**Hand-over after the visit to the welding-cell builder**

They build cells in which pressings are spot-welded on a fixed machine, and sell them to car-parts plants. They want a six-axis robot arm on its own pedestal, with an air gripper and its valves. We would make 800 a year.

**Work**
- 50 kg at the flange, gripper included, its centre up to 150 mm beyond the flange and 100 mm off its axis. Reach is 2,061 mm to the wrist's centre.
- At least 150°/s on the three main axes and 220°/s on the wrist axes. Three shifts.
- The electrodes are 1,200 mm above the floor. The rack stands directly behind the robot. The arm must turn to it from either side, and also reach it over its own head.
- With the gripper's hoses on: forearm roll 60°, wrist tilt 55° and tool turn 80°, each way.
- Pressings weigh up to 3 kg, with edges up to 3 mm thick. None may drop if the air fails. Spots must repeat within 0.5 mm.

**Fits**
- Tool flange ISO 9409-1-80-6-M8.
- Their cabinet: 200 V three-phase to the motors, 4 kW average, 24 V for brakes. Air at 6 bar, Rc 3/8.
- The foot must fit 720 × 720 mm between floor ducts. At most 850 kg complete, for their truck.

**Safety and service**
- Mechanical stops on the three main axes must hold a runaway at full speed and load.
- A replacement arm must stand where the old one stood. Joint positions must survive a power cut, also during service.
- Hall at 5 to 40 °C, with weld spatter.

**Cost**
- Works cost below €25,000 without cabinet.
- We cast, machine and cut gears. We can harden teeth but not grind them, and we have no furnace for ageing light-alloy castings.

---

### What full stretch asks of each axis

The reach divides into 145 mm from base axis to shoulder, an 870 mm lower arm, and √(1,025² + 210²) = 1,046 mm from elbow to wrist: 2,061 mm. I name the axes S, L, U, R, B and T from the base outward.

First masses are 90 kg for the lower arm, 100 kg for the elbow casing with its motors, 32 kg for the forearm and 18 kg for the wrist. With everything level, L holds (90×0.45 + 100×0.92 + 32×1.45 + 18×1.93 + 50×2.22) × 9.81 ≈ 3,200 N m.

| Axis | Static need, N m | Rated / peak, N m | Motor to joint | Motor at full speed |
|---|---|---|---|---|
| S | none | 2,100 / 5,000 | 131 | 3,940 rpm at 180°/s |
| L | 3,200 | 2,930 / 7,300 | 147 | 4,360 rpm at 178°/s |
| U | 1,090 | 1,065 / 2,700 | 151 | 4,480 rpm at 178°/s |
| R | 180 | 345 / 800 | 92 | 3,830 rpm at 250°/s |
| B | 180 | 340 / 700 | 90 | 3,750 rpm at 250°/s |
| T | 50 | 250 / 400 | 67 | 4,040 rpm at 360°/s |

L and U hold full stretch only on short-time torque. The next motor size costs money and adds mass, but L and U need it if their root-mean-square torque over the cell's cycle proves higher than the rated one, which is still to be calculated. For a long stop the brake takes over: 44 N m × 147 ≈ 6,500 N m on L.

### Over the head and all the way round

| Choice | Alternative, sized | Why it loses |
|---|---|---|
| U's motor and reducer at the elbow | Parallel bar from the shoulder; takes 28.5 kg off the elbow and 240 N m off L | Bar and arm fall into line on the way over the head, and the bar loses control |
| R, B and T motors behind the elbow | B and T motors at the wrist: 2 × 7.5 kg, 1 m out, 150 N m more on U | U has nothing to spare |
| Hollow S reducer, motor 125 mm to the side | Motor on the axis | It blocks the Ø62 way for the cables, which would then wind round the base |
| Iron lower arm, 10 mm wall | Aluminium | In the same outline even a solid arm would bend more sideways, and weigh more |
| Gripper hoses outside the wrist | Hoses through it | Needs larger, hollow B and T reducers; the tilt asked for doesn't justify them |

The 750 mm pedestal puts the shoulder at 1,290 mm, close to electrode height. Two Ø12 dowels in its faced top locate any arm of the type.

### Three drives through one forearm

Three like motors stand round the R axis. Each drives a 72-tooth gear through a 40-tooth pinion, module 1.5, at 84 mm centres. R's gear turns a hollow reducer. B's drives a tube through that reducer, and T's a shaft inside the tube.

The shaft is Ø20.6 in a Ø23 bore. Over its 850 mm span it whirls at about 3,450 rpm (π²/L² × d/4 × √(E/ρ)) and runs at 2,250. Splines at the rear let both slide as the forearm warms.

At the wrist, a 20-tooth mitre pair turns B's drive into its reducer. T's crosses the B axis through two 16-tooth mitre pairs with a 68:48 spur pair between them. The unground teeth need 0.2 mm of backlash in each mitre pair before hardening. I estimate that T's gears and spline give 3.4 arcmin of lost motion at the flange; its reducer adds its own.

### Joints in metal as cast

The forearm's waist is about Ø98 outside and Ø86 inside. The load bends it with 490 N × 0.695 m, or 9 MPa. The wrist's weight and U's peak torque, 2.5 times its static need, raise that to about 30 MPa. Aluminium as cast yields at about 80 MPa, so it bears the peak; its fatigue over three shifts has yet to be worked out.

Its threads are the tighter limit, so screws in aluminium get only 3 to 50 N m, from M4 to M10. Of the joints in cast aluminium, the T reducer's has the least reserve: twelve M5 at 6 kN and μ 0.1 on a 60.5 mm radius hold 435 N m against 400. That is too little to rest on an assumed friction, so before release the joint needs dowels, or T a lower peak torque. The two press-fit bearing seats in the aluminium castings are undersized, to grip up to 70 °C.

### Pieces and processes

| Pieces | Material | Process | What it asks of the shape |
|---|---|---|---|
| Base | cast iron | cored sand casting, milled | 1.2° draft, 3 mm stock |
| Turret, lower arm | ductile iron | the same | even walls, core openings |
| Casing, forearm, wrist housing, gear cover | aluminium A356 | sand casting, milled | in the forearm, a wall that grows toward the feeders |
| Gears | 16MnCr5 | turned, hobbed or milled, hardened | backlash for distortion; only seats ground |
| Drive tube and shaft | C45 | hobbed splines, induction hardened | necks for the hob |
| Wrist bearing housings, tool flange | C45 | turned, drilled | round steps |
| Motor adapters, gripper | aluminium 6061-T6 | milled | access from two sides |
| Side flange, nose cover | aluminium 6061-T6 | turned, drilled; the cover's sides milled | round steps |
| Harness brackets | mild steel S235 | laser, bent | threads in the sheet |
| Pedestal | mild steel S235 | laser, sawn, welded | top faced after welding |

Motors, reducers, bearings, seals, valves and the cylinder are bought. S and L share a motor, an adapter and an input gear; B and T share a pinion. That serves the cost aim.

### Stops

A fixed block would take its own width out of S's full turn. A lever that swings 24.5° each way gives that width back, so S reaches 180° both ways. L and U have cast dogs with polyurethane buffers, which meet their stops 2° past the end of travel.

### Cables, air and grip

One Ø46 sleeve carries everything up through S and along the outside of the arm, held in five saddles. Its lines fill 61% of it, so each can bend on its own. A battery keeps the encoders' positions while the power is off. A small board with two sockets takes the fresh pack before the old one comes off.

The jaws open 10 mm, for edges of up to 3 mm. The cylinder presses with 0.6 MPa × 1,963 mm² ≈ 1,180 N. At μ 0.15 the two jaw faces hold 350 N. A 3 kg pressing at 3 g pulls with 88 N. A check valve on the cylinder traps the air, and its pressure switch stops the robot.

### Building and servicing it

The pedestal, base, S reducer and turret go up first, then the L reducer and lower arm. The casing is built aside with its gears and bolted to the arm. The forearm arrives with its wrist complete: its shafts slide into the splined gears, and twelve M8 and a dowel hold it. The wrist motors follow from behind, and come off the same way. Every grease room has an inlet and an outlet.

### Check against the brief

| Target | Verdict |
|---|---|
| 50 kg at 2,061 mm | Reach met. Load carried within peak torque; long holds at full stretch need the brake. Motor heating over a shift to be tested. Life of gears, reducers and bearings in three shifts not shown: to be calculated from the cell's loads |
| Speeds | Not shown. The ratios give 178°/s and 250°/s at the slowest, but with up to 4,480 rpm from motors rated at 1,500 rpm (3.7 kW / 23.5 N m). Their maker must confirm that speed, or motors or ratios must change |
| Rack behind | Turning met: S ±180°. Over the head, L 15° back and U 165° back put the wrist 1.1 m behind the axis and 1.92 m up; lower down, the valve plate swings close to the S motor, so that is to be tested |
| Wrist angles with hoses | Allowed by the soft limits: R −70° to 85°, B ±65°, T −125° to 90°. The 1.3 m of hose has only about 60 mm to spare there, so to be tested. The bare wrist tilts 125°, so the hoses cost half of that |
| Stops | **S missed**: about 0.7 kJ against 3.5 kJ, so above 45% of full speed it relies on the controller. **L missed** at full stretch: 2.1 against 3.1 kJ. **U missed**: 0.58 against 0.8 kJ. Of these, the spinning rotors bring 0.6, 0.7 and 0.2 kJ, at an estimated 0.007 kg m² on S and L and 0.0016 kg m² on U. Over a buffer's 20 mm the motor's peak torque adds 0.7 kJ on L, 208 mm from its axis, and 0.4 kJ on U, at 132 mm. Before release S needs a new stop that keeps its ±180°, and L and U larger buffers on stronger dogs, which may cost those two a few degrees of travel. The model doesn't have these changes yet: it still shows the lever, buffers and dogs that fall short. All must take the whole runaway with the motor still pushing, to be tested at full speed with 50 kg |
| Spots within 0.5 mm | To be tested; T's gears and spline alone give about 0.16 mm at the jaws |
| Pressing held | Direct pull met; twisting of a wide pressing in the jaws to be tested |
| Air failure | To be tested |
| Flange, voltage, air | Met: six M8 and a Ø8 pin hole on an 80 mm circle; 200 V motors, 24 V brakes; Rc 3/8 inlet, 6 bar cylinder |
| 4 kW average | To be tested on the cell's cycle |
| Foot, mass | Met: 640 mm square, limit 720; about 765 kg, limit 850 |
| Exchange, kept positions | Provided for; to be tested |
| 5 to 40 °C, spatter | Seats sized for 70 °C; sleeve life to be tested |
| €25,000 | Not costed: prices and shop hours at 800 a year are still needed. Served by shared motors and gears, castings used as cast and unground teeth |

design.py (build123d, millimetres) builds the pieces and their assembly, and ends with product, the parts list, where each made piece names the folder of its shop programs. Its other words: bodies: what moves as one, the first standing still; joins: how the copies of a body hold; joints: a tree, each at 0 in the pose drawn; stops: copies that meet at the end of a range; couples: gears, screws, belts and cables; followers: pushed along until they touch; cables: drawn only; order: each copy with the way it comes from, and how far; show: about six seconds of the product at work; stands: false if it is held, hung or bolted down; mounted: what a wall, door or bench holds; pushed: stays until it is moved on; yearly: how many are made in a year; spec: the ratings, loads, sizes and flows of such a product; drives: what moves each axis; tools: tool points with their payload. Part 1 of 5:

FILE: design.py
"""Six-axis handling robot, 50 kg at 2061 mm, on its pedestal in a resistance-welding cell. The axes are S, L, U, R, B and T."""
import math
from bisect import bisect
from dataclasses import dataclass, replace
from functools import cache
from itertools import accumulate

from build123d import *


# ---------------------------------------------------------------- planes, patterns and features


def facing(normal, x_dir):
    return lambda x=0, y=0, z=0: Plane((x, y, z), x_dir, normal)


top, bottom = facing((0, 0, 1), (1, 0, 0)), facing((0, 0, -1), (1, 0, 0))
near, far = facing((0, -1, 0), (1, 0, 0)), facing((0, 1, 0), (1, 0, 0))
front, back = facing((1, 0, 0), (0, 1, 0)), facing((-1, 0, 0), (0, -1, 0))


def polar(radius, angle):
    return radius * math.cos(math.radians(angle)), radius * math.sin(math.radians(angle))


def radial(radius, angle, z):
    """The plane that looks outward from Z at that place."""
    return Plane((*polar(radius, angle), z), (0, 0, 1), (*polar(1, angle), 0))


def circle_of(d, count, first=0):
    return [polar(d / 2, first + 360 * k / count) for k in range(count)]


def clusters(radius, middles, offsets):
    return [polar(radius, middle + offset) for middle in middles for offset in offsets]


def grid(xs, ys):
    return [(x, y) for x in xs for y in ys]


def both_sides(points):
    return [*points, *[(p[0], -p[1], *p[2:]) for p in reversed(points) if p[1]]]


def steps(start, *lands):
    """Corners (diameter, z) of a stepped round: each land is (diameter, z at which it ends)."""
    starts = [start, *[z for _, z in lands]]
    return [corner for (d, z), z0 in zip(lands, starts) for corner in ((d, z0), (d, z))]


PITCH = {3: 0.5, 4: 0.7, 5: 0.8, 6: 1, 8: 1.25, 10: 1.5, 12: 1.75, 16: 2, 20: 2.5}
TAP_DRILL = {3: 2.5, 4: 3.3, 5: 4.2, 6: 5, 8: 6.8, 10: 8.5, 12: 10.2, 16: 14, 20: 17.5}
CLEAR = {3: 3.4, 4: 4.5, 5: 5.5, 6: 6.6, 8: 9, 10: 11, 12: 13.5, 16: 17.5, 20: 22}
HEAD = {3: 5.5, 4: 7, 5: 8.5, 6: 10, 8: 13, 10: 16, 12: 18, 16: 24, 20: 30}  # ISO 4762
SOCKET = {3: 2.5, 4: 3, 5: 4, 6: 5, 8: 6, 10: 8, 12: 10, 16: 14, 20: 17}
SINK = {5: 9.5, 6: 11, 8: 14, 10: 17.5, 12: 19.5, 16: 26, 20: 40}
DRAFT, STOCK, CAST_BLEND = 1.2, 3, 6  # sand castings: draft, stock on machined faces, and the radius of corners
LEAD_IN, PLAY, WIDE_PLAY, TIGHT = 0.5, 0.04, 0.15, 0.012  # chamfers; what comes off a spigot, and off a large one; the interference of a bearing's rings
DRILL_POINT, O_RING_LEAD_IN = 140, 1.5
GEAR_PRESS, UNDERCUT = 0.025, 4  # the interference of a keyed gear; the groove that a blind keyway runs out into
KEYWAY_PLAY = 0.1  # a gear slides over its motor's key: DIN 6885's D10 keyway, at its upper limit
SLIDING_SEAT = 0.025  # comes off a ground seat that slides into its bearing's bore
EDGE_BREAK = 0.3  # cut edges that a hand meets are drawn square, and broken by a chamfer mill or by tumbling
ZERO_PIN = 6  # each axis is zeroed by a pin of this size, laid across its joint


def alloy_seat(d):
    """The N7 bore in aluminium that still grips a steel ring at 70 C."""
    return round(d * (1 - 10e-6 * (70 - 20)), 3)


def spun(points):
    """A solid turned about Z from corners (diameter, z); a third number rounds that corner."""
    return Solid.revolve(near() * outline([(p[0] / 2, *p[1:]) for p in points]), 360, Axis.Z)


def outline(points, radius=0):
    """A flat face through corners (x, y), rounded by radius or by a third number of their own."""
    area = sum(a[0] * b[1] - a[1] * b[0] for a, b in zip(points, points[1:] + points[:1]))
    with BuildSketch() as sketch:
        with BuildLine():
            Polyline(*[p[:2] for p in (points if area > 0 else points[::-1])], close=True)
        make_face()
        for p in points:
            if r := p[2] if len(p) > 2 else radius:
                fillet(sketch.vertices().sort_by_distance((p[0], p[1], 0))[0], r)
    return sketch.face()


def oblong(x0, x1, y0, y1, radius=0):
    return outline([(x0, y0), (x1, y0), (x1, y1), (x0, y1)], radius)


def disc(d, x=0, y=0):
    return Face(Wire.make_circle(d / 2, top(x, y)))


def hexagon(flats):
    return outline(circle_of(flats / math.cos(math.pi / 6), 6))


def prism(face, z0, z1, plane=Plane.XY, mode=Mode.ADD, taper=0):
    extrude(plane.offset(z0) * face, abs(z1 - z0), dir=plane.z_dir * math.copysign(1, z1 - z0), taper=taper, mode=mode)


def drafted(face, plane, up, down=0, edge=0, draft=DRAFT):
    """A cast block that narrows both ways from its parting plane, with its upper edge rounded."""
    face = face if face.normal_at().Z > 0 else -face
    with BuildPart() as block:
        extrude(face, up, taper=draft)
        if edge:
            fillet(block.faces().sort_by(Axis.Z)[-1].edges(), edge)
        if down:
            add(Solid.extrude_taper(face, (0, 0, down), draft).mirror(Plane.XY))
    return plane * block.solid()


def blend(casting, *places, radius=CAST_BLEND):
    """Rounds the pattern's edge at each place."""
    edges = casting.edges()
    fillet([edges.sort_by_distance(place)[0] for place in places], radius)


def roofed(plane, low, high, reach=300):
    """The room between two cast faces that lie along the pull, at low and high on the plane's x; its y is the pull."""
    lean = reach * math.tan(math.radians(DRAFT))
    lens = outline([(low, 0), (low + lean, -reach), (high - lean, -reach), (high, 0), (high - lean, reach), (low + lean, reach)])
    return Solid.extrude(plane.offset(-1000) * lens, plane.z_dir * 2000)


@dataclass
class Flat:
    """A milled face, x0 to x1 and y0 to y1 on its plane. A fenced one has metal beside it."""
    plane: Plane
    limits: tuple
    stock: float = STOCK + 1
    fenced: bool = False
    cutter: float = 20

    def cutters(self):
        return [Solid.extrude(self.plane * oblong(*self.limits, self.cutter / 2 * self.fenced), self.plane.z_dir * self.stock)]


@dataclass
class Fettle:
    """The flat that the end mill's side leaves where it takes the gate off: between two points, with the casting on its right."""
    plane: Plane
    start: tuple
    end: tuple
    depth: float

    def path(self):
        a, b = Vector(self.start), Vector(self.end)
        return [p + Vector(0, 0, 10).cross((b - a).normalized()) for p in (a, b)]

    def cutters(self):
        with BuildSketch(mode=Mode.PRIVATE) as swept:
            a, b = self.path()
            SlotCenterPoint((a + b) / 2, b, 20)
        return [Solid.extrude(self.plane.offset(-self.depth) * swept.face(), self.plane.z_dir * 60)]


@dataclass
class Slot:
    """What an end mill of that width leaves between two points; rise is metal above the plane."""
    plane: Plane
    start: tuple
    end: tuple
    width: float
    depth: float
    rise: float = 0

    def cutters(self):
        with BuildSketch(mode=Mode.PRIVATE) as swept:
            SlotCenterPoint((Vector(self.start) + Vector(self.end)) / 2, self.end, self.width)
        return [Solid.extrude(self.plane.offset(-self.depth) * swept.face(), self.plane.z_dir * (self.depth + self.rise))]


@dataclass
class Groove:
    """A groove of diameter d that is turned into a bore, from z0 to z1."""
    bore: float
    d: float
    z0: float
    z1: float

    def cutters(self):
        return [Solid.extrude(top(z=self.z0) * disc(self.d), (0, 0, self.z1 - self.z0))]


@dataclass
class Recess:
    """A ring that is sunk into a face, between two diameters."""
    plane: Plane
    inside: float
    outside: float
    depth: float

    def cutters(self):
        return [self.plane * spun([(self.inside, 0), (self.outside, 0), (self.outside, -self.depth), (self.inside, -self.depth)])]


@dataclass
class ORing:
    """An O-ring whose middle lies at z. Its groove squeezes it by 23%, and is 77% full."""
    bore: float
    cord: float
    z: float

    @property
    def depth(self):
        return round(self.cord * 2.3 / 3, 2)

    @property
    def width(self):
        return self.cord * 4 / 3

    def lands(self, d):
        """A spigot of diameter d up to the groove, and the groove."""
        return (d, self.z - self.width / 2), (round(d) - 2 * self.depth, self.z + self.width / 2)


@dataclass
class BackFace:
    """Seats that a disc cutter mills behind a flange, depth below its plane: the cutter's centre runs on arcs between pairs of angles."""
    plane: Plane
    depth: float
    radius: float
    arcs: list
    d: float = 56
    width: float = 10

    def cutters(self):
        with BuildSketch(mode=Mode.PRIVATE) as swept:
            for a, b in self.arcs:
                SlotArc(Edge.make_three_point_arc(*[polar(self.radius, angle) for angle in (a, (a + b) / 2, b)]), self.d)
        return [Solid.extrude(self.plane.offset(-self.depth) * face, self.plane.z_dir * -self.width) for face in swept.faces()]


@dataclass
class Bore:
    """A round recess from start to depth below its plane. A fit is bored and has a lead-in; cored is what is open before."""
    plane: Plane
    d: float
    depth: float
    start: float = 0
    fit: bool = False
    cored: float = 0
    lead: float = LEAD_IN

    def cutters(self):
        mouth = [(self.d + 2 * self.lead, -self.start), (self.d, -self.start - self.lead)] if self.fit else [(self.d, -self.start)]
        return [self.plane * spun([(0, -self.start), *mouth, (self.d, -self.depth), (0, -self.depth)])]


@dataclass
class Holes:
    """Like holes below a plane: "clear" for a screw of that size, "tap", "ream" or "drill". Heads lie sink deep; rise is metal above the plane."""
    plane: Plane
    points: list
    kind: str
    size: float
    depth: float
    through: bool = False
    sink: float = 0
    rise: float = 0
    fine: float = 0
    run_out: float = 3  # pitches of drilled hole under a blind thread
    point: float = DRILL_POINT

    @property
    def pitch(self):
        return self.fine or PITCH[self.size]

    @property
    def d(self):
        return CLEAR[self.size] if self.kind == "clear" else self.size

    @property
    def drill(self):
        if self.kind == "tap":
            return self.size - self.fine if self.fine else TAP_DRILL[self.size]
        return round(self.d - 0.15, 2) if self.kind == "ream" else self.d

    @property
    def blind(self):
        return not (self.through or self.kind == "clear")

    @property
    def drilled(self):
        return self.depth + (self.run_out * self.pitch if self.kind == "tap" else 1 * (self.kind == "ream"))

    def cutters(self):
        side = steps(self.rise, *[(SINK[self.size], -self.sink)] if self.sink else [], (self.d, -self.depth))
        if self.blind and self.drill < self.d:
            side += steps(-self.depth, (self.drill, -self.drilled))
        tip = side[-1][1] - self.blind * self.drill / 2 / math.tan(math.radians(self.point / 2))
        cutter = spun([(0, self.rise), *side, (0, tip)])
        return [self.plane.location * Pos(*p) * cutter for p in self.points]

    def seats(self, *frames, lift=0):
        return [frame * self.plane.location * Pos(*p, lift - self.sink) for frame in frames for p in self.points]

    def threads(self):
        ends = [[list(self.plane.from_local_coords((*p, z))) for z in (0, -self.depth)] for p in self.points]
        return [{"male": False, "d": self.size, "pitch": self.pitch, "from": a, "to": b} for a, b in ends]


def grease_ports(plane, points, depth, through=True):
    """Ports for DIN 906 M10 x 1 plugs."""
    return Holes(plane, points, "tap", 10, depth, through, rise=1, fine=1)


def machine(*cuts):
    for cut in cuts:
        add(cut.cutters(), mode=Mode.SUBTRACT)


@dataclass
class Turned:
    """A turned blank: corners (diameter, z) outside and inside, both with z rising. Square outer corners are chamfered."""
    outside: list
    inside: list = None

    def corners(self):
        ring = [*self.outside, *reversed(self.inside or [(0, self.outside[0][1]), (0, self.outside[-1][1])])]
        ring, result = [Vector(d / 2, z) for d, z in ring], []
        for before, here, after in zip(ring[-1:] + ring, ring, ring[1:] + ring[:1]):
            a, b = here - before, after - here
            square = here.X > 5 and a.normalized().cross(b.normalized()).Z > 0.99 and min(a.length, b.length) > 2.5 * LEAD_IN
            result += [here - a.normalized() * LEAD_IN, here + b.normalized() * LEAD_IN] if square else [here]
        return [(round(2 * p.X, 4), round(p.Y, 4)) for p in result]

    def section(self):
        return near() * outline([(d / 2, z) for d, z in self.corners()])


@dataclass
class Strip:
    """Bent sheet: the corners (x, z) of its middle surface. Bends run along Y; a third number is an inner radius other than the thickness."""
    thickness: float
    path: list

    def section(self):
        points, t = [Vector(*p[:2]) for p in self.path], self.thickness
        ways = [(b - a).normalized() for a, b in zip(points, points[1:])]
        sides = {1: [], -1: []}
        for given, p, a, b in zip(self.path, points, ways[:1] + ways, ways + ways[-1:]):
            mitre, turn = Vector(-a.Y - b.Y, a.X + b.X) / (1 + a.dot(b)), a.cross(b).Z
            for side, corners in sides.items():
                q, inner = p + mitre * side * t / 2, given[2] if len(given) > 2 else t
                corners.append((q.X, q.Y, 0 if abs(turn) < 1e-6 else inner + t * (turn * side < 0)))
        return far() * outline([(x, -z, r) for x, z, r in sides[1] + sides[-1][::-1]])


@dataclass
class Keyway:
    """DIN 6885: width, the floor's distance from the axis, and its ends."""
    width: float
    floor: float
    z0: float
    z1: float

    def broach(self):
        prism(oblong(0, self.floor, -self.width / 2, self.width / 2), self.z0, self.z1, mode=Mode.SUBTRACT)


KEY, KEY_DEPTH, HUB_DEPTH = (10, 5, 3), 1.9, 1.2  # DIN 6885-3 A: length, width and height; how deep it lies in shaft and hub


@dataclass
class KeyedFit:
    """A gear's ground bore from z0 to z1, pressed on its shaft over a key on +X."""
    d: float
    z0: float
    z1: float

    @property
    def keyway(self):
        return Keyway(KEY[1], self.d / 2 + HUB_DEPTH, self.z0, self.z1)

    @property
    def slot(self):
        half = (KEY[0] - KEY[1]) / 2
        return Slot(Plane((self.d / 2, 0, (self.z0 + self.z1) / 2), (0, 0, 1), (1, 0, 0)), (-half, 0), (half, 0), KEY[1], KEY_DEPTH, 0.5)

    def key_seat(self, frame):
        return frame * self.slot.plane.offset(-KEY_DEPTH).location


PRESSURE_ANGLE, BACKLASH = math.radians(20), 0.05  # off each gear's teeth


def half_gap(module, teeth, radius, angle=PRESSURE_ANGLE, backlash=BACKLASH):
    """Half the angle of an involute tooth gap at a radius."""
    pitch = module * teeth / 2
    roll = math.acos(min(1, pitch * math.cos(angle) / radius))
    return math.degrees(math.pi / 2 / teeth + backlash / 2 / pitch + math.tan(roll) - roll - math.tan(angle) + angle)


@dataclass
class Spur:
    """Involute teeth from z0 to z1, the first on +X."""
    module: float
    teeth: int
    z0: float
    z1: float
    angle: float = PRESSURE_ANGLE
    backlash: float = BACKLASH

    @property
    def tip(self):
        return self.module * (self.teeth + 2)

    def gaps(self):
        pitch = self.module * self.teeth / 2
        root, over = pitch - 1.25 * self.module, pitch + 1.1 * self.module
        foot = max(root, pitch * math.cos(self.angle))
        flank = [polar(r, half_gap(self.module, self.teeth, r, self.angle, self.backlash)) for r in (root, foot, (foot + over) / 2, over)]
        other = [(x, -y) for x, y in flank]
        with BuildSketch() as gap:
            with BuildLine():
                for side in flank, other:
                    ThreePointArc(*side[1:])
                    if foot > root:
                        Line(*side[:2])
                Line(flank[0], other[0])
                Polyline(flank[-1], (over + self.module, 0), other[-1])
            make_face()
        return [Pos(0, 0, self.z0) * Rot(0, 0, 360 * (k + 0.5) / self.teeth) * gap.face() for k in range(self.teeth)]

    def hob(self):
        extrude(self.gaps(), self.z1 - self.z0, dir=(0, 0, 1), mode=Mode.SUBTRACT)

    def meshing(self, wheel, wheel_angle, bearing):
        """The angle at which this gear meshes with a wheel, from whose centre it lies on that bearing."""
        return bearing + 180 + 180 / self.teeth + (bearing - wheel_angle) * wheel.teeth / self.teeth


@dataclass
class Spline(Spur):
    """An involute spline that centres on its flanks; the play comes off the shaft."""
    angle: float = math.radians(25)  # the shop's steepest hob, in place of 30
    backlash: float = 0.14  # hub and shaft each move 0.05 in hardening, and 0.04 is left to slide on

    @property
    def bore(self):
        return round(self.module * (self.teeth - 2), 2)

    @property
    def neck(self):
        return round(self.module * (self.teeth - 2.75), 2)

    def shaft(self, run_out):
        """Corners (diameter, z): a tapered nose that finds the hub, the teeth, and a neck for the hob."""
        return [(self.neck - 0.4, self.z0), *steps(self.z0 + 4, (self.tip, self.z1), (self.neck, self.z1 + run_out))]

    def hub(self):
        return disc(self.tip + 0.15 * self.module).cut(*replace(self, z0=0, backlash=0).gaps()).face()

    def broach(self):
        prism(self.hub(), self.z0, self.z1, mode=Mode.SUBTRACT)


@dataclass
class Mitre:
    """Straight bevel teeth with full round roots, on a 45 degree cone whose apex is the origin, the first gap on +X."""
    module: float
    teeth: int
    width: float
    face: float
    backlash: float = 0.1  # off each gear: half of it may go in hardening

    @property
    def cone(self):
        return self.module * self.teeth / math.sqrt(2)

    def heel(self, across, height):
        return Vector((self.cone + height) / math.sqrt(2), across, (self.cone - height) / math.sqrt(2))

    def flank(self):
        """(across, height) at the root's middle, the involute's foot, its middle and above the tip."""
        foot, over = self.cone * math.cos(PRESSURE_ANGLE), self.cone + 1.2 * self.module
        points = [polar(r, half_gap(self.module, self.teeth * math.sqrt(2), r, backlash=self.backlash)) for r in (foot, (foot + over) / 2, over)]
        root = foot * (foot - points[0][1]) / points[0][0]  # of the arc that runs smoothly into both flanks
        return [(y, x - self.cone) for x, y in ((root, 0), *points)]

    def blank(self, lands, bores, *cone):
        tip, root = self.heel(0, 0.95 * self.module), self.heel(0, -1.6 * self.module)
        toe = tip * (1 - self.width / self.cone)
        crown = [(2 * toe.X, toe.Z), (2 * tip.X, tip.Z), (2 * root.X, root.Z)]
        return Turned([*crown, *steps(root.Z, *lands), *cone], [(2 * (toe.X + toe.Z - self.face), self.face), *steps(self.face, *bores)])

    def cut(self):
        flank, other = ([self.heel(side * a, h) for a, h in self.flank()] for side in (1, -1))
        rim = Wire([Edge.make_three_point_arc(other[1], *flank[:2]), Edge.make_three_point_arc(*flank[1:]), Edge.make_line(flank[3], other[3]), Edge.make_three_point_arc(*other[:0:-1])])
        gap = Solid.make_loft([rim.scale(k, about=(0, 0, 0)) for k in (0.93 - self.width / self.cone, 1.05)], ruled=True)
        add([Rot(0, 0, 360 * k / self.teeth) * gap for k in range(self.teeth)], mode=Mode.SUBTRACT)


@dataclass
class Buffer:
    """A polyurethane block on a steel backing, with one sunk screw."""
    length: float
    width: float
    height: float
    screw: int
    backing: float = 3

    @property
    def hole(self):
        return Holes(top(z=self.height), [(0, 0)], "clear", self.screw, self.height, sink=self.height - self.backing)

    def taps(self, flanks):
        return [Holes(flank, [(0, 0)], "tap", self.screw, 2 * self.screw) for flank in flanks]


# L's buffers take 2 kJ in 20 mm, and U's 0.6 kJ. Those of S take the motor's peak torque, or 0.7 kJ: half speed at full reach; above that S relies on the controller's limits.
PADS = {"S": Buffer(60, 24, 24, 6), "L": Buffer(48, 56, 36, 6), "U": Buffer(40, 20, 36, 5)}


@dataclass
class Dog:
    """A cast stop dog that rises from its plane, x0 to x1 along it, with a buffer at (x, height) on both flanks. Splayed flanks keep long buffers on the dog's circle."""
    plane: Plane
    x0: float
    x1: float
    half: float
    height: float
    buffer: tuple
    splay: float = 0

    def solid(self):
        side = [(x, self.half + (x - self.buffer[0]) * math.tan(math.radians(self.splay))) for x in (self.x0, self.x1)]
        return drafted(outline(both_sides(side), 3), self.plane, self.height)

    def flanks(self):
        x, z = self.buffer
        return [Plane(self.plane.location * Pos(x, side * self.half) * Rot(0, 0, side * self.splay) * Rot(side * DRAFT, 0, 0) * Plane((0, 0, z), (0, 0, 1), (0, side, 0)).location) for side in (1, -1)]


def link_section(x, half, z0, z1, mid, fullness):
    """The outline of a cast link across X: widest at the parting mid, and drafted both ways from it."""
    edges = []
    for high in z1 - mid, z0 - mid:
        lean, turns = math.tan(math.radians(2 * DRAFT)) * abs(high), [k * math.pi / 400 for k in range(401)]
        rise = [abs(math.sin(t)) ** (2 / fullness) if 0 < k < 400 else 0 for k, t in enumerate(turns)]
        fine = [Vector(x, (half - lean * r) * math.copysign(abs(math.cos(t)) ** (2 / fullness), math.cos(t)), mid + high * r) for t, r in zip(turns, rise)]
        run = [0, *accumulate((b - a).length for a, b in zip(fine, fine[1:]))]
        spots = [(bisect(run, s := run[-1] * k / 16) - 1, s) for k in range(1, 16)]
        points = [fine[0], *(fine[i] + (fine[i + 1] - fine[i]) * ((s - run[i]) / (run[i + 1] - run[i])) for i, s in spots), fine[-1]]
        ways = [Vector(0, -lean, way * high).normalized() * (run[-1] / 16) for way in (1, -1)]
        edges.append(Edge.make_spline(points, ways, parameters=list(range(17)), scale=False))
    return Wire(edges)


def link(rows, mid, fullness, count=22):
    """A smooth solid along X through rows (x, half width, z0, z1), lofted at even steps on curves that never overshoot them."""
    rates = [[(v - u) / (b[0] - a[0]) for u, v in zip(a, b)] for a, b in zip(rows, rows[1:])]
    slopes = [rates[0], *([2 * p * q / (p + q) if p * q > 0 else 0 for p, q in zip(a, b)] for a, b in zip(rates, rates[1:])), rates[-1]]
    sections = []
    for i in range(count):
        x = rows[0][0] + (rows[-1][0] - rows[0][0]) * i / (count - 1)
        k = min(bisect([r[0] for r in rows], x), len(rows) - 1) - 1
        h = rows[k + 1][0] - rows[k][0]
        t = (x - rows[k][0]) / h
        row = [(1 + 2 * t) * (1 - t) ** 2 * a + t * (1 - t) ** 2 * h * p + t * t * (3 - 2 * t) * b + t * t * (t - 1) * h * q for a, b, p, q in zip(rows[k], rows[k + 1], slopes[k], slopes[k + 1])]
        sections.append(link_section(*row, mid, fullness))
    return Solid.make_loft(sections)


# ---------------------------------------------------------------- the skeleton

PEDESTAL_HEIGHT = 750
SHOULDER_X, SHOULDER_Z, LOWER_ARM, ELBOW_OFFSET, FOREARM, WRIST = 145, 540, 870, 210, 1025, 175
POSE = {"S": -41, "L": 46, "U": 50, "R": -7, "B": -8, "T": -32}  # from the lower arm upright and the forearm level
TRAVEL = {"S": (-180, 180), "L": (-90, 135), "U": (-206, 80), "R": (-360, 360), "B": (-125, 125), "T": (-360, 360)}

AT_BASE = Pos(0, 0, PEDESTAL_HEIGHT)
AT_TURRET = AT_BASE * Rot(0, 0, POSE["S"])
AT_SHOULDER = AT_TURRET * Pos(SHOULDER_X, 0, SHOULDER_Z) * Rot(0, POSE["L"], 0)
AT_ARM = AT_SHOULDER * Plane((0, 0, 0), (0, 0, 1), (0, -1, 0)).location  # X along the lower arm, Z outward
AT_CASING = AT_SHOULDER * Pos(0, 0, LOWER_ARM) * Rot(0, POSE["U"], 0)
AT_FOREARM = AT_CASING * Pos(FOREARM, 0, ELBOW_OFFSET) * Rot(POSE["R"], 0, 0)  # at the wrist's centre
AT_WRIST = AT_FOREARM * Rot(0, POSE["B"], 0)
AT_TOOL = AT_WRIST * front(WRIST).location * Rot(0, 0, POSE["T"])  # Z out of the flange
ON_R_AXIS = AT_CASING * front(0, 0, ELBOW_OFFSET).location

# ---------------------------------------------------------------- motors and reducers


@dataclass
class Plug:
    """A keyed circular connector: its coupling thread, and how far from the socket the cable leaves it."""
    d: float
    pitch: float
    reach: float


@dataclass
class Motor:
    """An AC servo motor: flange face at z = 0, shaft toward +Z, sockets toward +X."""
    square: float
    flange: float
    spigot: float
    bolt_circle: float
    screw: int
    stator: float
    brake: float
    length: float
    shaft: float
    shaft_end: float
    end_screw: int
    key: Keyway
    power: Plug
    seal: tuple = None

    @property
    def holes(self):
        return Holes(bottom(z=-self.flange), circle_of(self.bolt_circle, 4, 45), "clear", self.screw, self.flange)

    @property
    def keyway(self):
        return replace(self.key, width=self.key.width + KEYWAY_PLAY)

    @property
    def undercut(self):
        return Groove(self.shaft, 2 * self.key.floor + 2, self.key.z1, self.key.z1 + UNDERCUT)

    @property
    def end_hole(self):
        return Holes(top(z=self.shaft_end), [(0, 0)], "tap", self.end_screw, 20)

    @property
    def sockets(self):
        return [(self.power, front(self.square / 2 + 6, 0, -(self.stator + self.brake) / 2)), (ENCODER_PLUG, front(ENCODER_D / 2 + 10, 0, 20 - self.length))]


ENCODER_D, MOTOR_SPIGOT = 84, 4
LARGE_PLUG, SMALL_PLUG, ENCODER_PLUG = Plug(40, 1.5, 44), Plug(23, 1, 30), Plug(17, 1, 28)
LARGE_MOTOR = Motor(176, 18, 114.3, 200, 12, 140, 196, 240, 35, 55, 8, Keyway(10, 20.8, 5, 45), LARGE_PLUG)  # S and L, 3.7 kW
ELBOW_MOTOR = Motor(130, 12, 110, 145, 8, 120, 170, 218, 22, 40, 6, Keyway(6, 13.8, 7, 34), SMALL_PLUG)  # U, 1.3 kW
WRIST_MOTOR = Motor(130, 12, 110, 145, 8, 96, 146, 194, 22, 40, 6, Keyway(6, 13.8, 7, 34), SMALL_PLUG, (30, 45, 7))  # R, B and T, 0.85 kW, with a shaft seal against the casing's grease
ADAPTER, ADAPTER_SPIGOT, ADAPTER_RECESS = 25, 6, 6
LARGE_ADAPTER_PILOT, ELBOW_ADAPTER_PILOT = 90, 76
LARGE_SEAL, ELBOW_SEAL, S_SEAL, TUBE_SEAL, CHEEK_SEAL = (50, 72, 12), (42, 60, 12), (70, 90, 10), (32, 45, 7), (70, 85, 8)  # DIN 3760
B_SEAL, SHAFT_SEAL, SHAFT_BUSH = (38, 52, 7), (20, 32, 7), (20, 24, 16)  # round and between the coaxial B and T drives
BEARINGS = {6003: (17, 35, 10), "60_32": (32, 58, 13), 6808: (40, 52, 7), 6814: (70, 90, 10), 6904: (20, 37, 9), 6905: (25, 42, 9), 6910: (50, 72, 12)}
# A motor slides in on two guide studs: its gear's teeth pass well inside the seal's lip, and a cone opens the lip. Grease that gets by runs out in sight, through a weep groove.
INPUT_SEAL_AT, SEAL_CONE, WEEP = 17, (4, 6), 8  # from the motor's face; what the cone takes off the diameter, and its length


def adapter_screws(weep):
    return clusters(72, [weep], (-70, 70))


def adapter_cuts(motor, seal, holes, weeps):
    return [Bore(bottom(), motor.spigot, ADAPTER_RECESS, fit=True), Bore(bottom(), seal[1] + 4, INPUT_SEAL_AT - 2, ADAPTER_RECESS),
            Bore(bottom(), seal[1], INPUT_SEAL_AT + seal[2], INPUT_SEAL_AT - 2, fit=True, lead=1), Bore(bottom(), seal[1] - 6, ADAPTER + ADAPTER_SPIGOT + 0.5, INPUT_SEAL_AT + seal[2]),
            holes, Holes(bottom(), motor.holes.points, "clear", motor.screw, ADAPTER),
            *[Slot(bottom(), polar(motor.spigot / 2 - WEEP, a), polar(motor.square / 2 + WEEP, a), WEEP, ADAPTER_RECESS) for a in weeps]]


def input_outside(start, track, end, teeth):
    """Corners (diameter, z) of an input gear: the seal's track, its cone, a neck for the hob, and the teeth."""
    foot = end + SEAL_CONE[1]
    return [*steps(start, (track, end)), (track - SEAL_CONE[0], foot), *steps(foot, (teeth.tip - 5 * teeth.module, teeth.z0), (teeth.tip, teeth.z1))]


LARGE_ADAPTER_HOLES = Holes(bottom(), adapter_screws(-90), "clear", 6, ADAPTER, sink=7)
ELBOW_ADAPTER_HOLES = Holes(bottom(z=ADAPTER_RECESS), circle_of(92, 2, 45), "clear", 6, ADAPTER - ADAPTER_RECESS, sink=6.5)
LARGE_ADAPTER_CUTS = adapter_cuts(LARGE_MOTOR, LARGE_SEAL, LARGE_ADAPTER_HOLES, [-90])
ELBOW_ADAPTER_CUTS = adapter_cuts(ELBOW_MOTOR, ELBOW_SEAL, ELBOW_ADAPTER_HOLES, [0, 90])  # one is lowest with the forearm down, the other with it level


@dataclass
class Reducer:
    """A cycloidal reducer with its own main bearings: mounting face at z = 0, output toward +Z. zero takes the pin in its case; grease passes its carrier by the ways.
    Each of the case's pads is (angle, half width, inner and outer radius, z0, z1); ports are plugged holes in the carrier."""
    pilot: float
    pilot_length: float
    flange: float
    case: float
    case_end: float
    output: float
    output_end: float
    case_holes: Holes
    output_screws: list
    zero: object
    ways: tuple = ()
    pads: tuple = ()
    ports: tuple = ()

    @property
    def output_holes(self):
        return [*[Holes(top(z=self.output_end), points, "tap", size, 1.75 * size) for points, size in self.output_screws], *self.ports]

    def seat(self, plane, depth):
        return Holes(plane, self.case_holes.points, "tap", self.case_holes.size, depth)


def flange_holes(points, size, thickness):
    return Holes(top(z=thickness), points, "clear", size, thickness)


WRIST_MOTOR_ANGLE = {"T": 180, "B": 53.5, "R": -53.5}  # round the R axis
L_CLUSTERS, U_CLUSTERS = (0, 120, 240), (60, 180, 300)
L_M16, L_M10 = clusters(85, L_CLUSTERS, (-9.5, 9.5)), clusters(110, L_CLUSTERS, [12.5 * (k - 2.5) for k in range(6)])
U_M12, U_M10 = clusters(66, U_CLUSTERS, (-18.5, 0, 18.5)) + clusters(45, U_CLUSTERS, (0,)), clusters(78, U_CLUSTERS, (-31.5, 31.5))
R_M8, B_M8, T_M6 = circle_of(98, 18), circle_of(94, 16), circle_of(64, 12, 15)
L_ZERO, U_ZERO, R_ZERO, ZERO_SLOT = (132, 170), (111, -90), 84, 4.5  # radius and angle on the lower arm; the radius of R's pads, and their slots' depth
L_REDUCER = Reducer(280, 28, 325, 280, 78, 245, 90, flange_holes(circle_of(302, 16, 11.25), 12, 28), [(L_M16, 16), (L_M10, 10)],
                    Holes(top(z=78), [polar(L_ZERO[0], L_ZERO[1] + 90)], "ream", ZERO_PIN, 8), [(30, 0, 0)])
U_REDUCER = Reducer(200, 22, 240, 200, 62, 176, 74, flange_holes(circle_of(220, 16, 11.25), 10, 22), [(U_M12, 12), (U_M10, 10)],
                    Holes(top(z=22), [polar(U_ZERO[0], U_ZERO[1] + 90)], "ream", ZERO_PIN, 12), [(24, *p) for p in circle_of(132, 3)])
R_REDUCER = Reducer(120, 8, 196, 162, 86, 140, 92, flange_holes(clusters(90, [WRIST_MOTOR_ANGLE["R"] + 45 + 90 * k for k in range(4)], (-22.5, -7.5, 7.5, 22.5)), 6, 20), [(R_M8, 8)],
                    Slot(back(-R_ZERO), (0, 40), (0, 90), ZERO_PIN, ZERO_SLOT), pads=[(180, 8, 79, R_ZERO, 32, 85)])
B_REDUCER = Reducer(88, 4, 146, 120, 53, 110, 58, flange_holes(circle_of(133, 16, 11.25), 6, 15), [(B_M8, 8)],
                    Slot(top(z=15), (-68, 0), (-76, 0), ZERO_PIN, 6), [(8, *p) for p in circle_of(64, 3)])
T_ZERO_ANGLE, T_ZERO_AT = 60, 33  # T's pin goes through a lug on the reducer's case, straight into the tool flange's rim
# While T's mitre gear is pressed on, an anvil backs the input shaft through a port in the carrier, so that no force passes the bearings. A plug then shuts it
T_JOURNAL, T_OUTPUT_END = 14, 27
T_ANVIL_PORT = Holes(top(z=T_OUTPUT_END), [(0, 0)], "tap", 16, T_OUTPUT_END - T_JOURNAL, True, fine=1.5)
T_REDUCER = Reducer(100, 20, 133, 110, 24, 90, T_OUTPUT_END, flange_holes(circle_of(121, 12, 15), 5, 20), [(T_M6, 6)],
                    Holes(radial(66, T_ZERO_ANGLE, T_ZERO_AT), [(0, 0)], "ream", ZERO_PIN, 15, through=True), pads=[(T_ZERO_ANGLE, 7, 51, 66, 16, 39), (180, 15, 62, 68, 1, 19)], ports=[T_ANVIL_PORT])

# ---------------------------------------------------------------- pedestal and base

PEDESTAL_TOP, TOP_PLATE, COLUMN, COLUMN_WALL, COLUMN_CORNER, RIB_PLATE = 496, 24, 280, 8, 16, 12
PEDESTAL_FOOT, FOOT_PLATE, ANCHORS = 640, 20, grid((-280, 280), (-170, 170)) + grid((-170, 170), (-280, 280))
ANCHOR_HOLES = flange_holes(ANCHORS, 20, FOOT_PLATE)
COLUMN_HEIGHT = PEDESTAL_HEIGHT - TOP_PLATE - FOOT_PLATE
RIB_FROM, RIB_WIDTH = (COLUMN / 2 - COLUMN_CORNER) * math.sqrt(2) + COLUMN_CORNER, 138
FOOT_BOLTS = grid((-198, 198), (-156, 156)) + grid((-114, 114), (-192, 192))
FOOT_DOWELS, FOOT_DOWEL = grid((0,), (-192, 192)), (12, 30)  # a robot that is exchanged stands where the old one stood
SKIM, PEDESTAL_VENT = 1, 160  # the top is faced after welding, all but an island round the column's vent, inside the base's hollow
PEDESTAL_LANES = [(-316, 316, 112, 250), (-316, 316, -250, -112), (112, 250, -182, 182), (-250, -112, -182, 182)]
PEDESTAL_CUTS = [*[Flat(top(z=TOP_PLATE), lane, SKIM, True, 63) for lane in PEDESTAL_LANES],
                 Holes(top(z=TOP_PLATE), FOOT_BOLTS, "tap", 20, TOP_PLATE, through=True), Holes(top(z=TOP_PLATE), FOOT_DOWELS, "ream", FOOT_DOWEL[0], FOOT_DOWEL[1] / 2)]

FOOT_HALF, FOOT_WAIST, FOOT_HEIGHT, BASE_PARTING, BASE_HEIGHT = 228, 213, 32, 8, 180
BOX_BACK, BOX_FRONT, BOX_HALF, BOX_TOP, NECK_TOP = -375, -224, 139, 212, 172
S_PILOT, S_FLANGE, S_FLANGE_TOP, S_CASE, S_CASE_TOP, S_HUB, S_INPUT, S_GEAR_PILOT = 280, 350, 208, 300, 268, 236, 112, 80
S_TUBE_BORE, S_TUBE_TOP = 62, 320
STOP_PIVOT, STOP_Z, STOP_LENGTH, STOP_WIDTH, STOP_PLATE, STOP_PIN, STOP_SWING, S_DOG_WIDTH = -335, 220, 128, 30, 24, 20, 24.5, 36
STOP_SHOULDER, STOP_SOCKET, STOP_THREAD = 40.25, 15, 16  # the pivot screw's shoulder stands in a bored socket, which keeps the shear off its thread; the lever swings freely above it
# A lug on each side of the lever carries the buffer that it meets squarely. The box's roof is thicker under them
LUG_BACK, LUG_FRONT, LUG_HALF, LUG_HEIGHT, LUG_BUFFER, BOX_ROOF = -330, -256, 108, 34, 66, 184
LUG_FLANKS = [Plane(Pos(STOP_PIVOT, 0, STOP_Z + STOP_PLATE / 2) * Rot(0, 0, side * STOP_SWING) * Pos(LUG_BUFFER, side * (STOP_WIDTH / 2 + PADS["S"].height + 0.3)) * Rot(-side * DRAFT, 0, 0) * look().location)
              for side, look in ((1, near), (-1, far))]
S_ZERO = [(-236, -70)]
BASE_FOOT_HOLES = Holes(top(z=FOOT_HEIGHT), FOOT_BOLTS, "clear", 20, FOOT_HEIGHT, sink=2, rise=6)
S_FLANGE_HOLES = Holes(top(z=S_FLANGE_TOP), circle_of(324, 12, 15), "clear", 12, S_FLANGE_TOP - BASE_HEIGHT, sink=3)
SHEET, PANEL_SHEET, BRACKET_SHEET = 3, 4, 6
HARNESS_D, CUFF_D, CUFF_LENGTH, SADDLE_BORE, SADDLE_SHEET, SADDLE_WIDTH, SADDLE_SCREWS = 46, 52, 60, 51, 2, 26, 37
CROSSED_SADDLE = circle_of(2 * SADDLE_SCREWS, 2, 90)
BOX_FLOOR, NECK_CEILING, BOX_SADDLE = 26, 154, -192
EARTH_AT, EARTH_ROOM = (128, 16), 8  # the earth lug lies on the bare casting, in a notch of the connector plate, and stays on when that comes off
SADDLE_ACCESS = Holes(top(BOX_SADDLE, 0, NECK_TOP), CROSSED_SADDLE, "tap", 16, NECK_TOP - NECK_CEILING, True, rise=1, fine=1.5)  # for the driver, over the saddle's screws
PANEL = back(BOX_BACK)
PANEL_SCREWS = grid((-125, 125), (40, 110, 180)) + grid((-45, 45), (17, 202))
EARTH_HOLE = Holes(PANEL, [EARTH_AT], "tap", 6, 13)
BASE_CUTS = [
    Flat(bottom(), (-FOOT_HALF - 2, FOOT_HALF + 2, -FOOT_HALF - 2, FOOT_HALF + 2)),
    Bore(top(z=BASE_HEIGHT), S_FLANGE + 6, 0, -STOCK - 1, cored=S_PILOT - 10), Bore(top(z=BASE_HEIGHT), S_PILOT, 10, fit=True, cored=S_PILOT - 10),
    Holes(top(z=BASE_HEIGHT), S_FLANGE_HOLES.points, "tap", 12, 24), BASE_FOOT_HOLES, SADDLE_ACCESS,
    Holes(bottom(), FOOT_DOWELS, "ream", FOOT_DOWEL[0] + 0.05, FOOT_DOWEL[1] / 2 + 1), Holes(top(z=BOX_TOP), S_ZERO, "ream", ZERO_PIN, 8, rise=1),
    Bore(top(STOP_PIVOT, 0, STOP_Z), 52, 0, -STOCK - 1), Bore(top(STOP_PIVOT, 0, STOP_Z), STOP_PIN, STOP_SOCKET, fit=True),
    Holes(top(STOP_PIVOT, 0, STOP_Z - STOP_SOCKET), [(0, 0)], "tap", STOP_THREAD, STOP_Z - STOP_SOCKET - BOX_ROOF, through=True), *PADS["S"].taps(LUG_FLANKS),
    Flat(PANEL, (-BOX_HALF - 8, BOX_HALF + 8, 0, BOX_TOP + 8), fenced=True), Holes(PANEL, PANEL_SCREWS, "tap", 5, 11), EARTH_HOLE,
    Holes(bottom(BOX_SADDLE), CROSSED_SADDLE, "tap", 6, BOX_FLOOR, through=True, sink=8), Fettle(bottom(), (FOOT_HALF - 1, -120), (FOOT_HALF - 1, -185), 17)]

# The connector plate lies on the box's back; its x runs toward the near side, its y up.
HOODS, HOOD_WINDOW, HOOD_SCREWS = [(58, 93), (-12, 93)], (35, 108), grid((-16, 16), (-65, 65))  # size 24 B heavy-duty connectors: holes 32 x 130
INLETS, INLET_WINDOW, INLET_SCREWS = [(-75, 135), (-75, 65)], 24, [(-15, -15), (15, 15)]  # air, user wires
BOARD_AT, BOARD_SIZE, BOARD, SPACER, BOARD_HOLES = (52, 175), (110, 30), 1.6, 7, grid((-51, 51), (-11, 11))
BOARD_BATTERY, BOARD_OUTLET = (38, 6), (-37, 0)
BATTERY_AT, BATTERY_SCREWS = (-62, 177), [(-40, 0), (40, 0)]


def around(centres, points):
    return [(cx + x, cy + y) for cx, cy in centres for x, y in points]


def sheet_taps(points, size, thickness, step=0):
    return Holes(top(z=step + thickness), points, "tap", size, thickness, through=True)


PANEL_HOLES = flange_holes(PANEL_SCREWS, 5, PANEL_SHEET)
PANEL_TAPS = [sheet_taps(around(HOODS, HOOD_SCREWS) + around(INLETS, INLET_SCREWS), 4, PANEL_SHEET), sheet_taps(around([BATTERY_AT], BATTERY_SCREWS), 4, PANEL_SHEET),
              sheet_taps(around([BOARD_AT], BOARD_HOLES), 3, PANEL_SHEET)]

# ---------------------------------------------------------------- turret

TURRET_BOTTOM, TURRET_SHELF, TURRET_DECK, TURRET_HALF, UPRIGHT_D = 258, 292, 332, 226, 344
L_FACE, L_BACK, S_PAD, S_CHAMBER, S_CHAMBER_TOP, HARNESS_WAY = -80, 5, 364, 222, 302, 76
S_MOTOR_ANGLE, S_PAD_UNDERSIDE, S_BOSS, S_GEAR_FLOOR, L_WALL = 135, 326, 318, 273, 36
L_FLOOR = L_FACE - L_BACK + L_WALL
S_BEARING = 54  # from the motor's face: a bearing in the turret takes the S pinion's tooth force off the motor
# L's backward stop stands on a milled ledge behind the upright, which takes its load, and two screws keep it from tipping; the forward one is the turret's nose
L_STOP_X, L_STOP_Y, L_STOP_Z, L_STOP_LEDGE, L_STOP_WIDTH, L_STOP_REACH = -25, -58, 428, 14, 48, 64
L_STOP_SEAT, L_STOP_SCREWS = back(L_STOP_X, L_STOP_Y, L_STOP_Z), grid((-11, 11), (38,))
L_STOP_OUTLINE = [(0, 0, 0), (L_STOP_LEDGE + 2, 0, 3), (L_STOP_REACH, 26, 3), (L_STOP_REACH, 53.5, 0), (0, 55.7, 0)]
L_STOP_HOLES = Holes(front(L_STOP_REACH, 0, L_STOP_WIDTH / 2), [(y, x) for x, y in L_STOP_SCREWS], "clear", 12, L_STOP_REACH)
INPUT_TEETH, CENTRE_TEETH, U_TEETH = Spur(2, 20, 91, 113), Spur(2, 105, 274, 296), Spur(2, 17, 88, 113)
S_MOTOR = polar(INPUT_TEETH.module * (INPUT_TEETH.teeth + CENTRE_TEETH.teeth) / 2, S_MOTOR_ANGLE)
INPUT_SCREW_SEAT, INPUT_TRACK = 104, LARGE_SEAL[0] - SLIDING_SEAT
INPUT_GEAR = Turned(input_outside(5, INPUT_TRACK, 66, INPUT_TEETH), steps(5, (LARGE_MOTOR.shaft, 58), (CLEAR[8], INPUT_SCREW_SEAT), (SINK[8], INPUT_TEETH.z1)))
U_INPUT_GEAR = Turned(input_outside(7, ELBOW_SEAL[0], 50, U_TEETH), steps(7, (ELBOW_MOTOR.shaft, 43), (CLEAR[6], U_TEETH.z1)))
CENTRE_GEAR = Turned(steps(CENTRE_TEETH.z0, (CENTRE_TEETH.tip, CENTRE_TEETH.z1)), steps(CENTRE_TEETH.z0, (S_GEAR_PILOT, 284), (176, CENTRE_TEETH.z1)))
CENTRE_GEAR_HOLES = Holes(top(z=284), circle_of(98, 6), "clear", 6, 10)
# The S reducer's case has 36 even holes. The turret uses all but those under the pinion and under the upright; seven screws lie deep in the motor's pad.
S_CASE_SCREWS, TURRET_SCREW_SEAT = circle_of(270, 36, 5), 328
TURRET_HOLES = [Holes(top(z=z), points, "clear", 12, z - S_CASE_TOP, sink=z - TURRET_SCREW_SEAT, rise=2)
                for z, points in ((TURRET_DECK, S_CASE_SCREWS[1:8] + S_CASE_SCREWS[20:31]), (S_PAD, S_CASE_SCREWS[8:11] + S_CASE_SCREWS[16:20]))]
S_O_RING = ORing(242, 3, S_CASE_TOP - 1.15)  # in the case's face, inside the screws
STRAP_X, STRAP_Z, STRAP_SEAT, STRAP_SIZE, STRAP_SCREWS = (-104, 102), 294, -218, (34, 60, 6), [(0, -19), (0, 19)]
BRACKET_SEAT, BRACKET_SCREWS = 325, [(-100, -192), (-60, -192)]
POST_SEAT, POST_SCREWS = 288, [(-206, -78), (-180, -78)]
L_SEAT, L_MOTOR_SEAT, S_MOTOR_SEAT = near(SHOULDER_X, L_FACE, SHOULDER_Z), far(SHOULDER_X, L_BACK, SHOULDER_Z), top(*S_MOTOR, S_PAD)
# S is filled and drained at its lowest point, in the carrier's flange. The grease rises through the reducer and the pinion's bearing to an outlet just under the input seal
S_INLET, S_OUTLET, GREASE_WAY = grease_ports(far(0, S_FLANGE / 2, 194), [(0, 0)], 10, through=False), grease_ports(back(-206, 72, S_PAD - 10), [(0, 0)], 10, through=False), 8
TURRET_PLUGS = [S_OUTLET, grease_ports(L_MOTOR_SEAT, [(0, -112), (0, 112)], L_WALL)]  # and the inlet and outlet of L

TURRET_CUTS = [
    Bore(bottom(z=TURRET_BOTTOM), 330, 0, -STOCK - 3, cored=S_CHAMBER), Bore(bottom(z=TURRET_BOTTOM), S_CASE, S_CASE_TOP - TURRET_BOTTOM, fit=True, cored=S_CHAMBER),
    Bore(bottom(z=S_CHAMBER_TOP), S_SEAL[1], S_SEAL[2], fit=True, cored=HARNESS_WAY),
    Flat(S_MOTOR_SEAT, (-134, 136, -62, 128), 7, True), Flat(S_MOTOR_SEAT, (-134, 40, -132, -36), 7, True),
    Bore(S_MOTOR_SEAT, LARGE_ADAPTER_PILOT, ADAPTER_SPIGOT + 1, fit=True, cored=48),
    Bore(S_MOTOR_SEAT, 64, S_PAD - S_BOSS + 1, ADAPTER_SPIGOT + 1, cored=48), Bore(S_MOTOR_SEAT, BEARINGS[6910][1] - TIGHT, S_BEARING + BEARINGS[6910][2] - ADAPTER, ADAPTER_SPIGOT + 1, fit=True, cored=64),
    Flat(L_STOP_SEAT, (-80, 38, 0, 156), L_STOP_LEDGE + 1, True), Holes(L_STOP_SEAT, L_STOP_SCREWS, "tap", 12, 24),
    Holes(bottom(z=TURRET_BOTTOM - 4), [(x, -y) for x, y in S_ZERO], "ream", ZERO_PIN, 38, through=True),
    Holes(S_MOTOR_SEAT, circle_of(LARGE_MOTOR.bolt_circle, 4), "tap", 12, 25), Holes(S_MOTOR_SEAT, adapter_screws(S_MOTOR_ANGLE), "tap", 6, 14), *TURRET_HOLES,
    Flat(top(z=BRACKET_SEAT), (-140, -36, -240, -168), 6, True), Holes(top(z=BRACKET_SEAT), BRACKET_SCREWS, "tap", 8, 15),
    Flat(top(z=POST_SEAT), (-222, -162, -100, -44), 6, True), Holes(top(z=POST_SEAT), POST_SCREWS, "tap", 8, 15),
    Bore(L_SEAT, UPRIGHT_D + 4, 0, -STOCK - 1, cored=268), Bore(L_SEAT, L_REDUCER.pilot, L_REDUCER.pilot_length + 2, fit=True, cored=268, lead=O_RING_LEAD_IN), L_REDUCER.seat(L_SEAT, 30),
    *[Flat(near(x, STRAP_SEAT, STRAP_Z), (-19, 19, -50, 50), 9, True) for x in STRAP_X],
    Holes(near(0, STRAP_SEAT, STRAP_Z), around([(x, 0) for x in STRAP_X], STRAP_SCREWS), "tap", 6, 12),
    Holes(near(0, -TURRET_HALF + 5, 308), [(0, 0), (40, 0)], "tap", 12, 20),
    Bore(L_MOTOR_SEAT, 256, 0, -STOCK - 1, cored=82), Bore(L_MOTOR_SEAT, LARGE_ADAPTER_PILOT, L_WALL + 1, fit=True, cored=82),
    *TURRET_PLUGS, Holes(S_OUTLET.plane, [(0, 0)], "drill", GREASE_WAY, 93, through=True),
    Holes(L_MOTOR_SEAT, LARGE_MOTOR.holes.points, "tap", 12, 25), Holes(L_MOTOR_SEAT, adapter_screws(90), "tap", 6, 14),
    Fettle(L_MOTOR_SEAT, (UPRIGHT_D / 2 - 2, 28), (UPRIGHT_D / 2 - 2, -28), 14)]

# ---------------------------------------------------------------- lower arm and harness

ARM_PARTING, DISH, ELBOW_FACE, U_FACE, PLATE_SEAT = 188, 208, 205, -103, 261
ARM_ROWS = [(20, 150, 136, 211), (100, 143, 133, 226), (180, 117, 131, 243), (260, 100, 133, 253), (340, 97, 148, 255), (430, 97, 163, 255),
            (510, 97, 165, 256), (600, 97, 166, 269), (690, 99, 166, 268), (760, 104, 161, 246), (850, 110, 154, 199)]
ARM_WALL, ARM_ROOM = 10, (175, 745)  # the core follows the skin between the hubs, so that no corner freezes after the walls
CORE_HOLES, CORE_HOLE_D = (290, 660), 64
L_OUTPUT, U_OUTPUT = bottom(z=L_REDUCER.output_end - L_FACE), bottom(LOWER_ARM, 0, U_REDUCER.output_end - U_FACE)
ARM_HOLES = [Holes(top(z=DISH), L_M16, "clear", 16, 38, sink=17, rise=1), Holes(top(z=DISH), L_M10, "clear", 10, 38, sink=11, rise=1),
             Holes(top(LOWER_ARM, 0, ELBOW_FACE), U_M12, "clear", 12, 28, sink=13, rise=1), Holes(top(LOWER_ARM, 0, ELBOW_FACE), U_M10, "clear", 10, 28, sink=11, rise=1)]
LOWER_PLATE_SCREWS, UPPER_PLATE_SCREWS = grid((283,), (-47, 47)), grid((467, 498), (-60, 60))
ARM_PLUGS = [grease_ports(top(z=DISH), [(0, 0)], 38), grease_ports(top(LOWER_ARM + 70, 0, ELBOW_FACE - 2), [(0, 0)], 26)]
# Two dogs on the arm's inner face meet the turret's and the casing's stops 2 degrees past each end of L and U
OVERRUN, U_DOG_ANGLE = 2, 150
L_DOG, L_DOG_ROOT = Dog(bottom(0, -8, 142), 178, 238, 24, 109, (208, 142 + L_STOP_Y)), (48, 57)  # its root flares to this half width, over this height
L_DOG_FEED_AT, L_DOG_FEED = (125, L_DOG.plane.origin.Y, 158), [(0, 0), (184, 0), (88, 48), (0, 48)]  # a cone inside the arm, through which the shoulder feeds the dog's root as it freezes
U_DOG = Dog(Plane((LOWER_ARM, 0, 180), polar(1, U_DOG_ANGLE), (0, 0, -1)), 122, 142, 17, 62, (132, 42), 13)
U_DOG_WEB = replace(U_DOG, x0=108, x1=132, half=15, height=39)  # ties the dog to the elbow's skirt
RIM_BOSSES, ELBOW_SCALLOPS, SCALLOP_FLOOR = [polar(145, a) for a in (97, 152, 208, 263)], (90, 30, -30, U_ZERO[1]), 195
ARM_CUTS = [
    Bore(L_OUTPUT, L_REDUCER.output, 0, -8, fit=True), Bore(U_OUTPUT, U_REDUCER.output, 0, -8, fit=True), *ARM_HOLES, *ARM_PLUGS, Bore(ARM_PLUGS[1].plane, 22, 0, -3),
    Flat(top(z=PLATE_SEAT), (265, 301, -66, 66), fenced=True), Flat(top(z=PLATE_SEAT), (448, 517, -80, 80), fenced=True),
    Holes(top(z=PLATE_SEAT), LOWER_PLATE_SCREWS + UPPER_PLATE_SCREWS, "tap", 6, 11, run_out=2),
    Holes(top(z=DISH + 10), RIM_BOSSES, "tap", 6, 10, rise=1), Holes(top(z=DISH), clusters(99, L_CLUSTERS[1:], (0,)), "tap", 8, 12),
    *PADS["L"].taps(L_DOG.flanks()), *PADS["U"].taps(U_DOG.flanks()),
    *[Bore(top(*around([(LOWER_ARM, 0)], [polar(127, a)])[0], SCALLOP_FLOOR), 46, 0, -11) for a in ELBOW_SCALLOPS],
    Holes(top(LOWER_ARM, 0, SCALLOP_FLOOR), [polar(U_ZERO[0], a) for a in ELBOW_SCALLOPS[:3]], "tap", 6, 10),
    Holes(top(LOWER_ARM, 0, SCALLOP_FLOOR), [polar(*U_ZERO)], "ream", ZERO_PIN, 55, through=True), Holes(top(z=DISH + 10), [polar(*L_ZERO)], "ream", ZERO_PIN, 56, through=True),
    Holes(top(LOWER_ARM, 0, ELBOW_FACE), [polar(85, a) for a in (-64, 56)], "tap", 8, 12), Fettle(top(z=DISH), (-159, -27), (-159, 27), 32)]

SADDLE_LEG, MID = (SADDLE_BORE + SADDLE_SHEET) / 2, BRACKET_SHEET / 2
SADDLE = Strip(SADDLE_SHEET, [(-45, 1), (-SADDLE_LEG, 1), (-SADDLE_LEG, SADDLE_BORE + 1, 24), (SADDLE_LEG, SADDLE_BORE + 1, 24), (SADDLE_LEG, 1), (45, 1)])
SADDLE_HOLES = flange_holes(circle_of(2 * SADDLE_SCREWS, 2), 6, SADDLE_SHEET)
PLATE_HALF, LOWER_STEP, UPPER_STEP, LOWER_SADDLE, UPPER_SADDLE = 86, 8, 14, 200, 465
LOWER_PLATE = Strip(BRACKET_SHEET, [(99, MID + LOWER_STEP), (236, MID + LOWER_STEP), (263, MID), (297, MID)])
UPPER_PLATE = Strip(BRACKET_SHEET, [(444, MID), (535, MID), (572, MID + UPPER_STEP), (643, MID + UPPER_STEP)])
LOWER_PLATE_HOLES = [flange_holes(LOWER_PLATE_SCREWS, 6, BRACKET_SHEET), sheet_taps(around([(LOWER_SADDLE, 0)], CROSSED_SADDLE) + grid((131,), (-64, 64)), 6, BRACKET_SHEET, LOWER_STEP)]
UPPER_PLATE_HOLES = [flange_holes(UPPER_PLATE_SCREWS, 6, BRACKET_SHEET), sheet_taps(around([(UPPER_SADDLE, 0)], CROSSED_SADDLE), 6, BRACKET_SHEET)]

# The two brackets on the turret are drawn a quarter turn round: their x is the turret's -y, their y its x.
TURRET_BRACKET, BRACKET_SADDLE = Strip(BRACKET_SHEET, [(176, MID), (262, MID), (262, 108)]), back(262 - MID, -143, 61)
TURRET_POST, POST_SADDLE = Strip(BRACKET_SHEET, [(94, MID), (50, MID), (50, 220)]), front(50 + MID, -188, 170)
TURRET_BRACKET_HOLES = [flange_holes([(-y, x) for x, y in BRACKET_SCREWS], 8, BRACKET_SHEET), Holes(BRACKET_SADDLE, CROSSED_SADDLE + grid((75, 47, -22), (-31,)), "tap", 6, BRACKET_SHEET, through=True)]
TURRET_POST_HOLES = [flange_holes([(-y, x) for x, y in POST_SCREWS], 8, BRACKET_SHEET), Holes(POST_SADDLE, CROSSED_SADDLE, "tap", 6, BRACKET_SHEET, through=True)]

# ---------------------------------------------------------------- elbow casing and the wrist drives

CASING_PARTING, U_BACK, CASING_SIDE, CASING_TOP, R_FACE = -25, -20, -135, 375, 194
CHAMBER_BACK, CHAMBER_FRONT = 105, 171
U_STOP_RADIUS, U_STOP_TIERS, U_BUTTRESS = 165, ((116, 80), (122, 132)), (22, 88)  # each tier's inner radius and height; the angle and height at which the stop runs on under the dog
MOTOR_PAD = {"T": 68, "B": 90, "R": 90}
CASING_SECTION = [(-138, 138, 14), (-72, 76, 20), (CASING_PARTING, 74, 0), (118, 78, 22), (118, 346, 22), (72, 378, 14), (CASING_PARTING, 381, 0), (-58, 380, 14), (-138, 312, 14)]
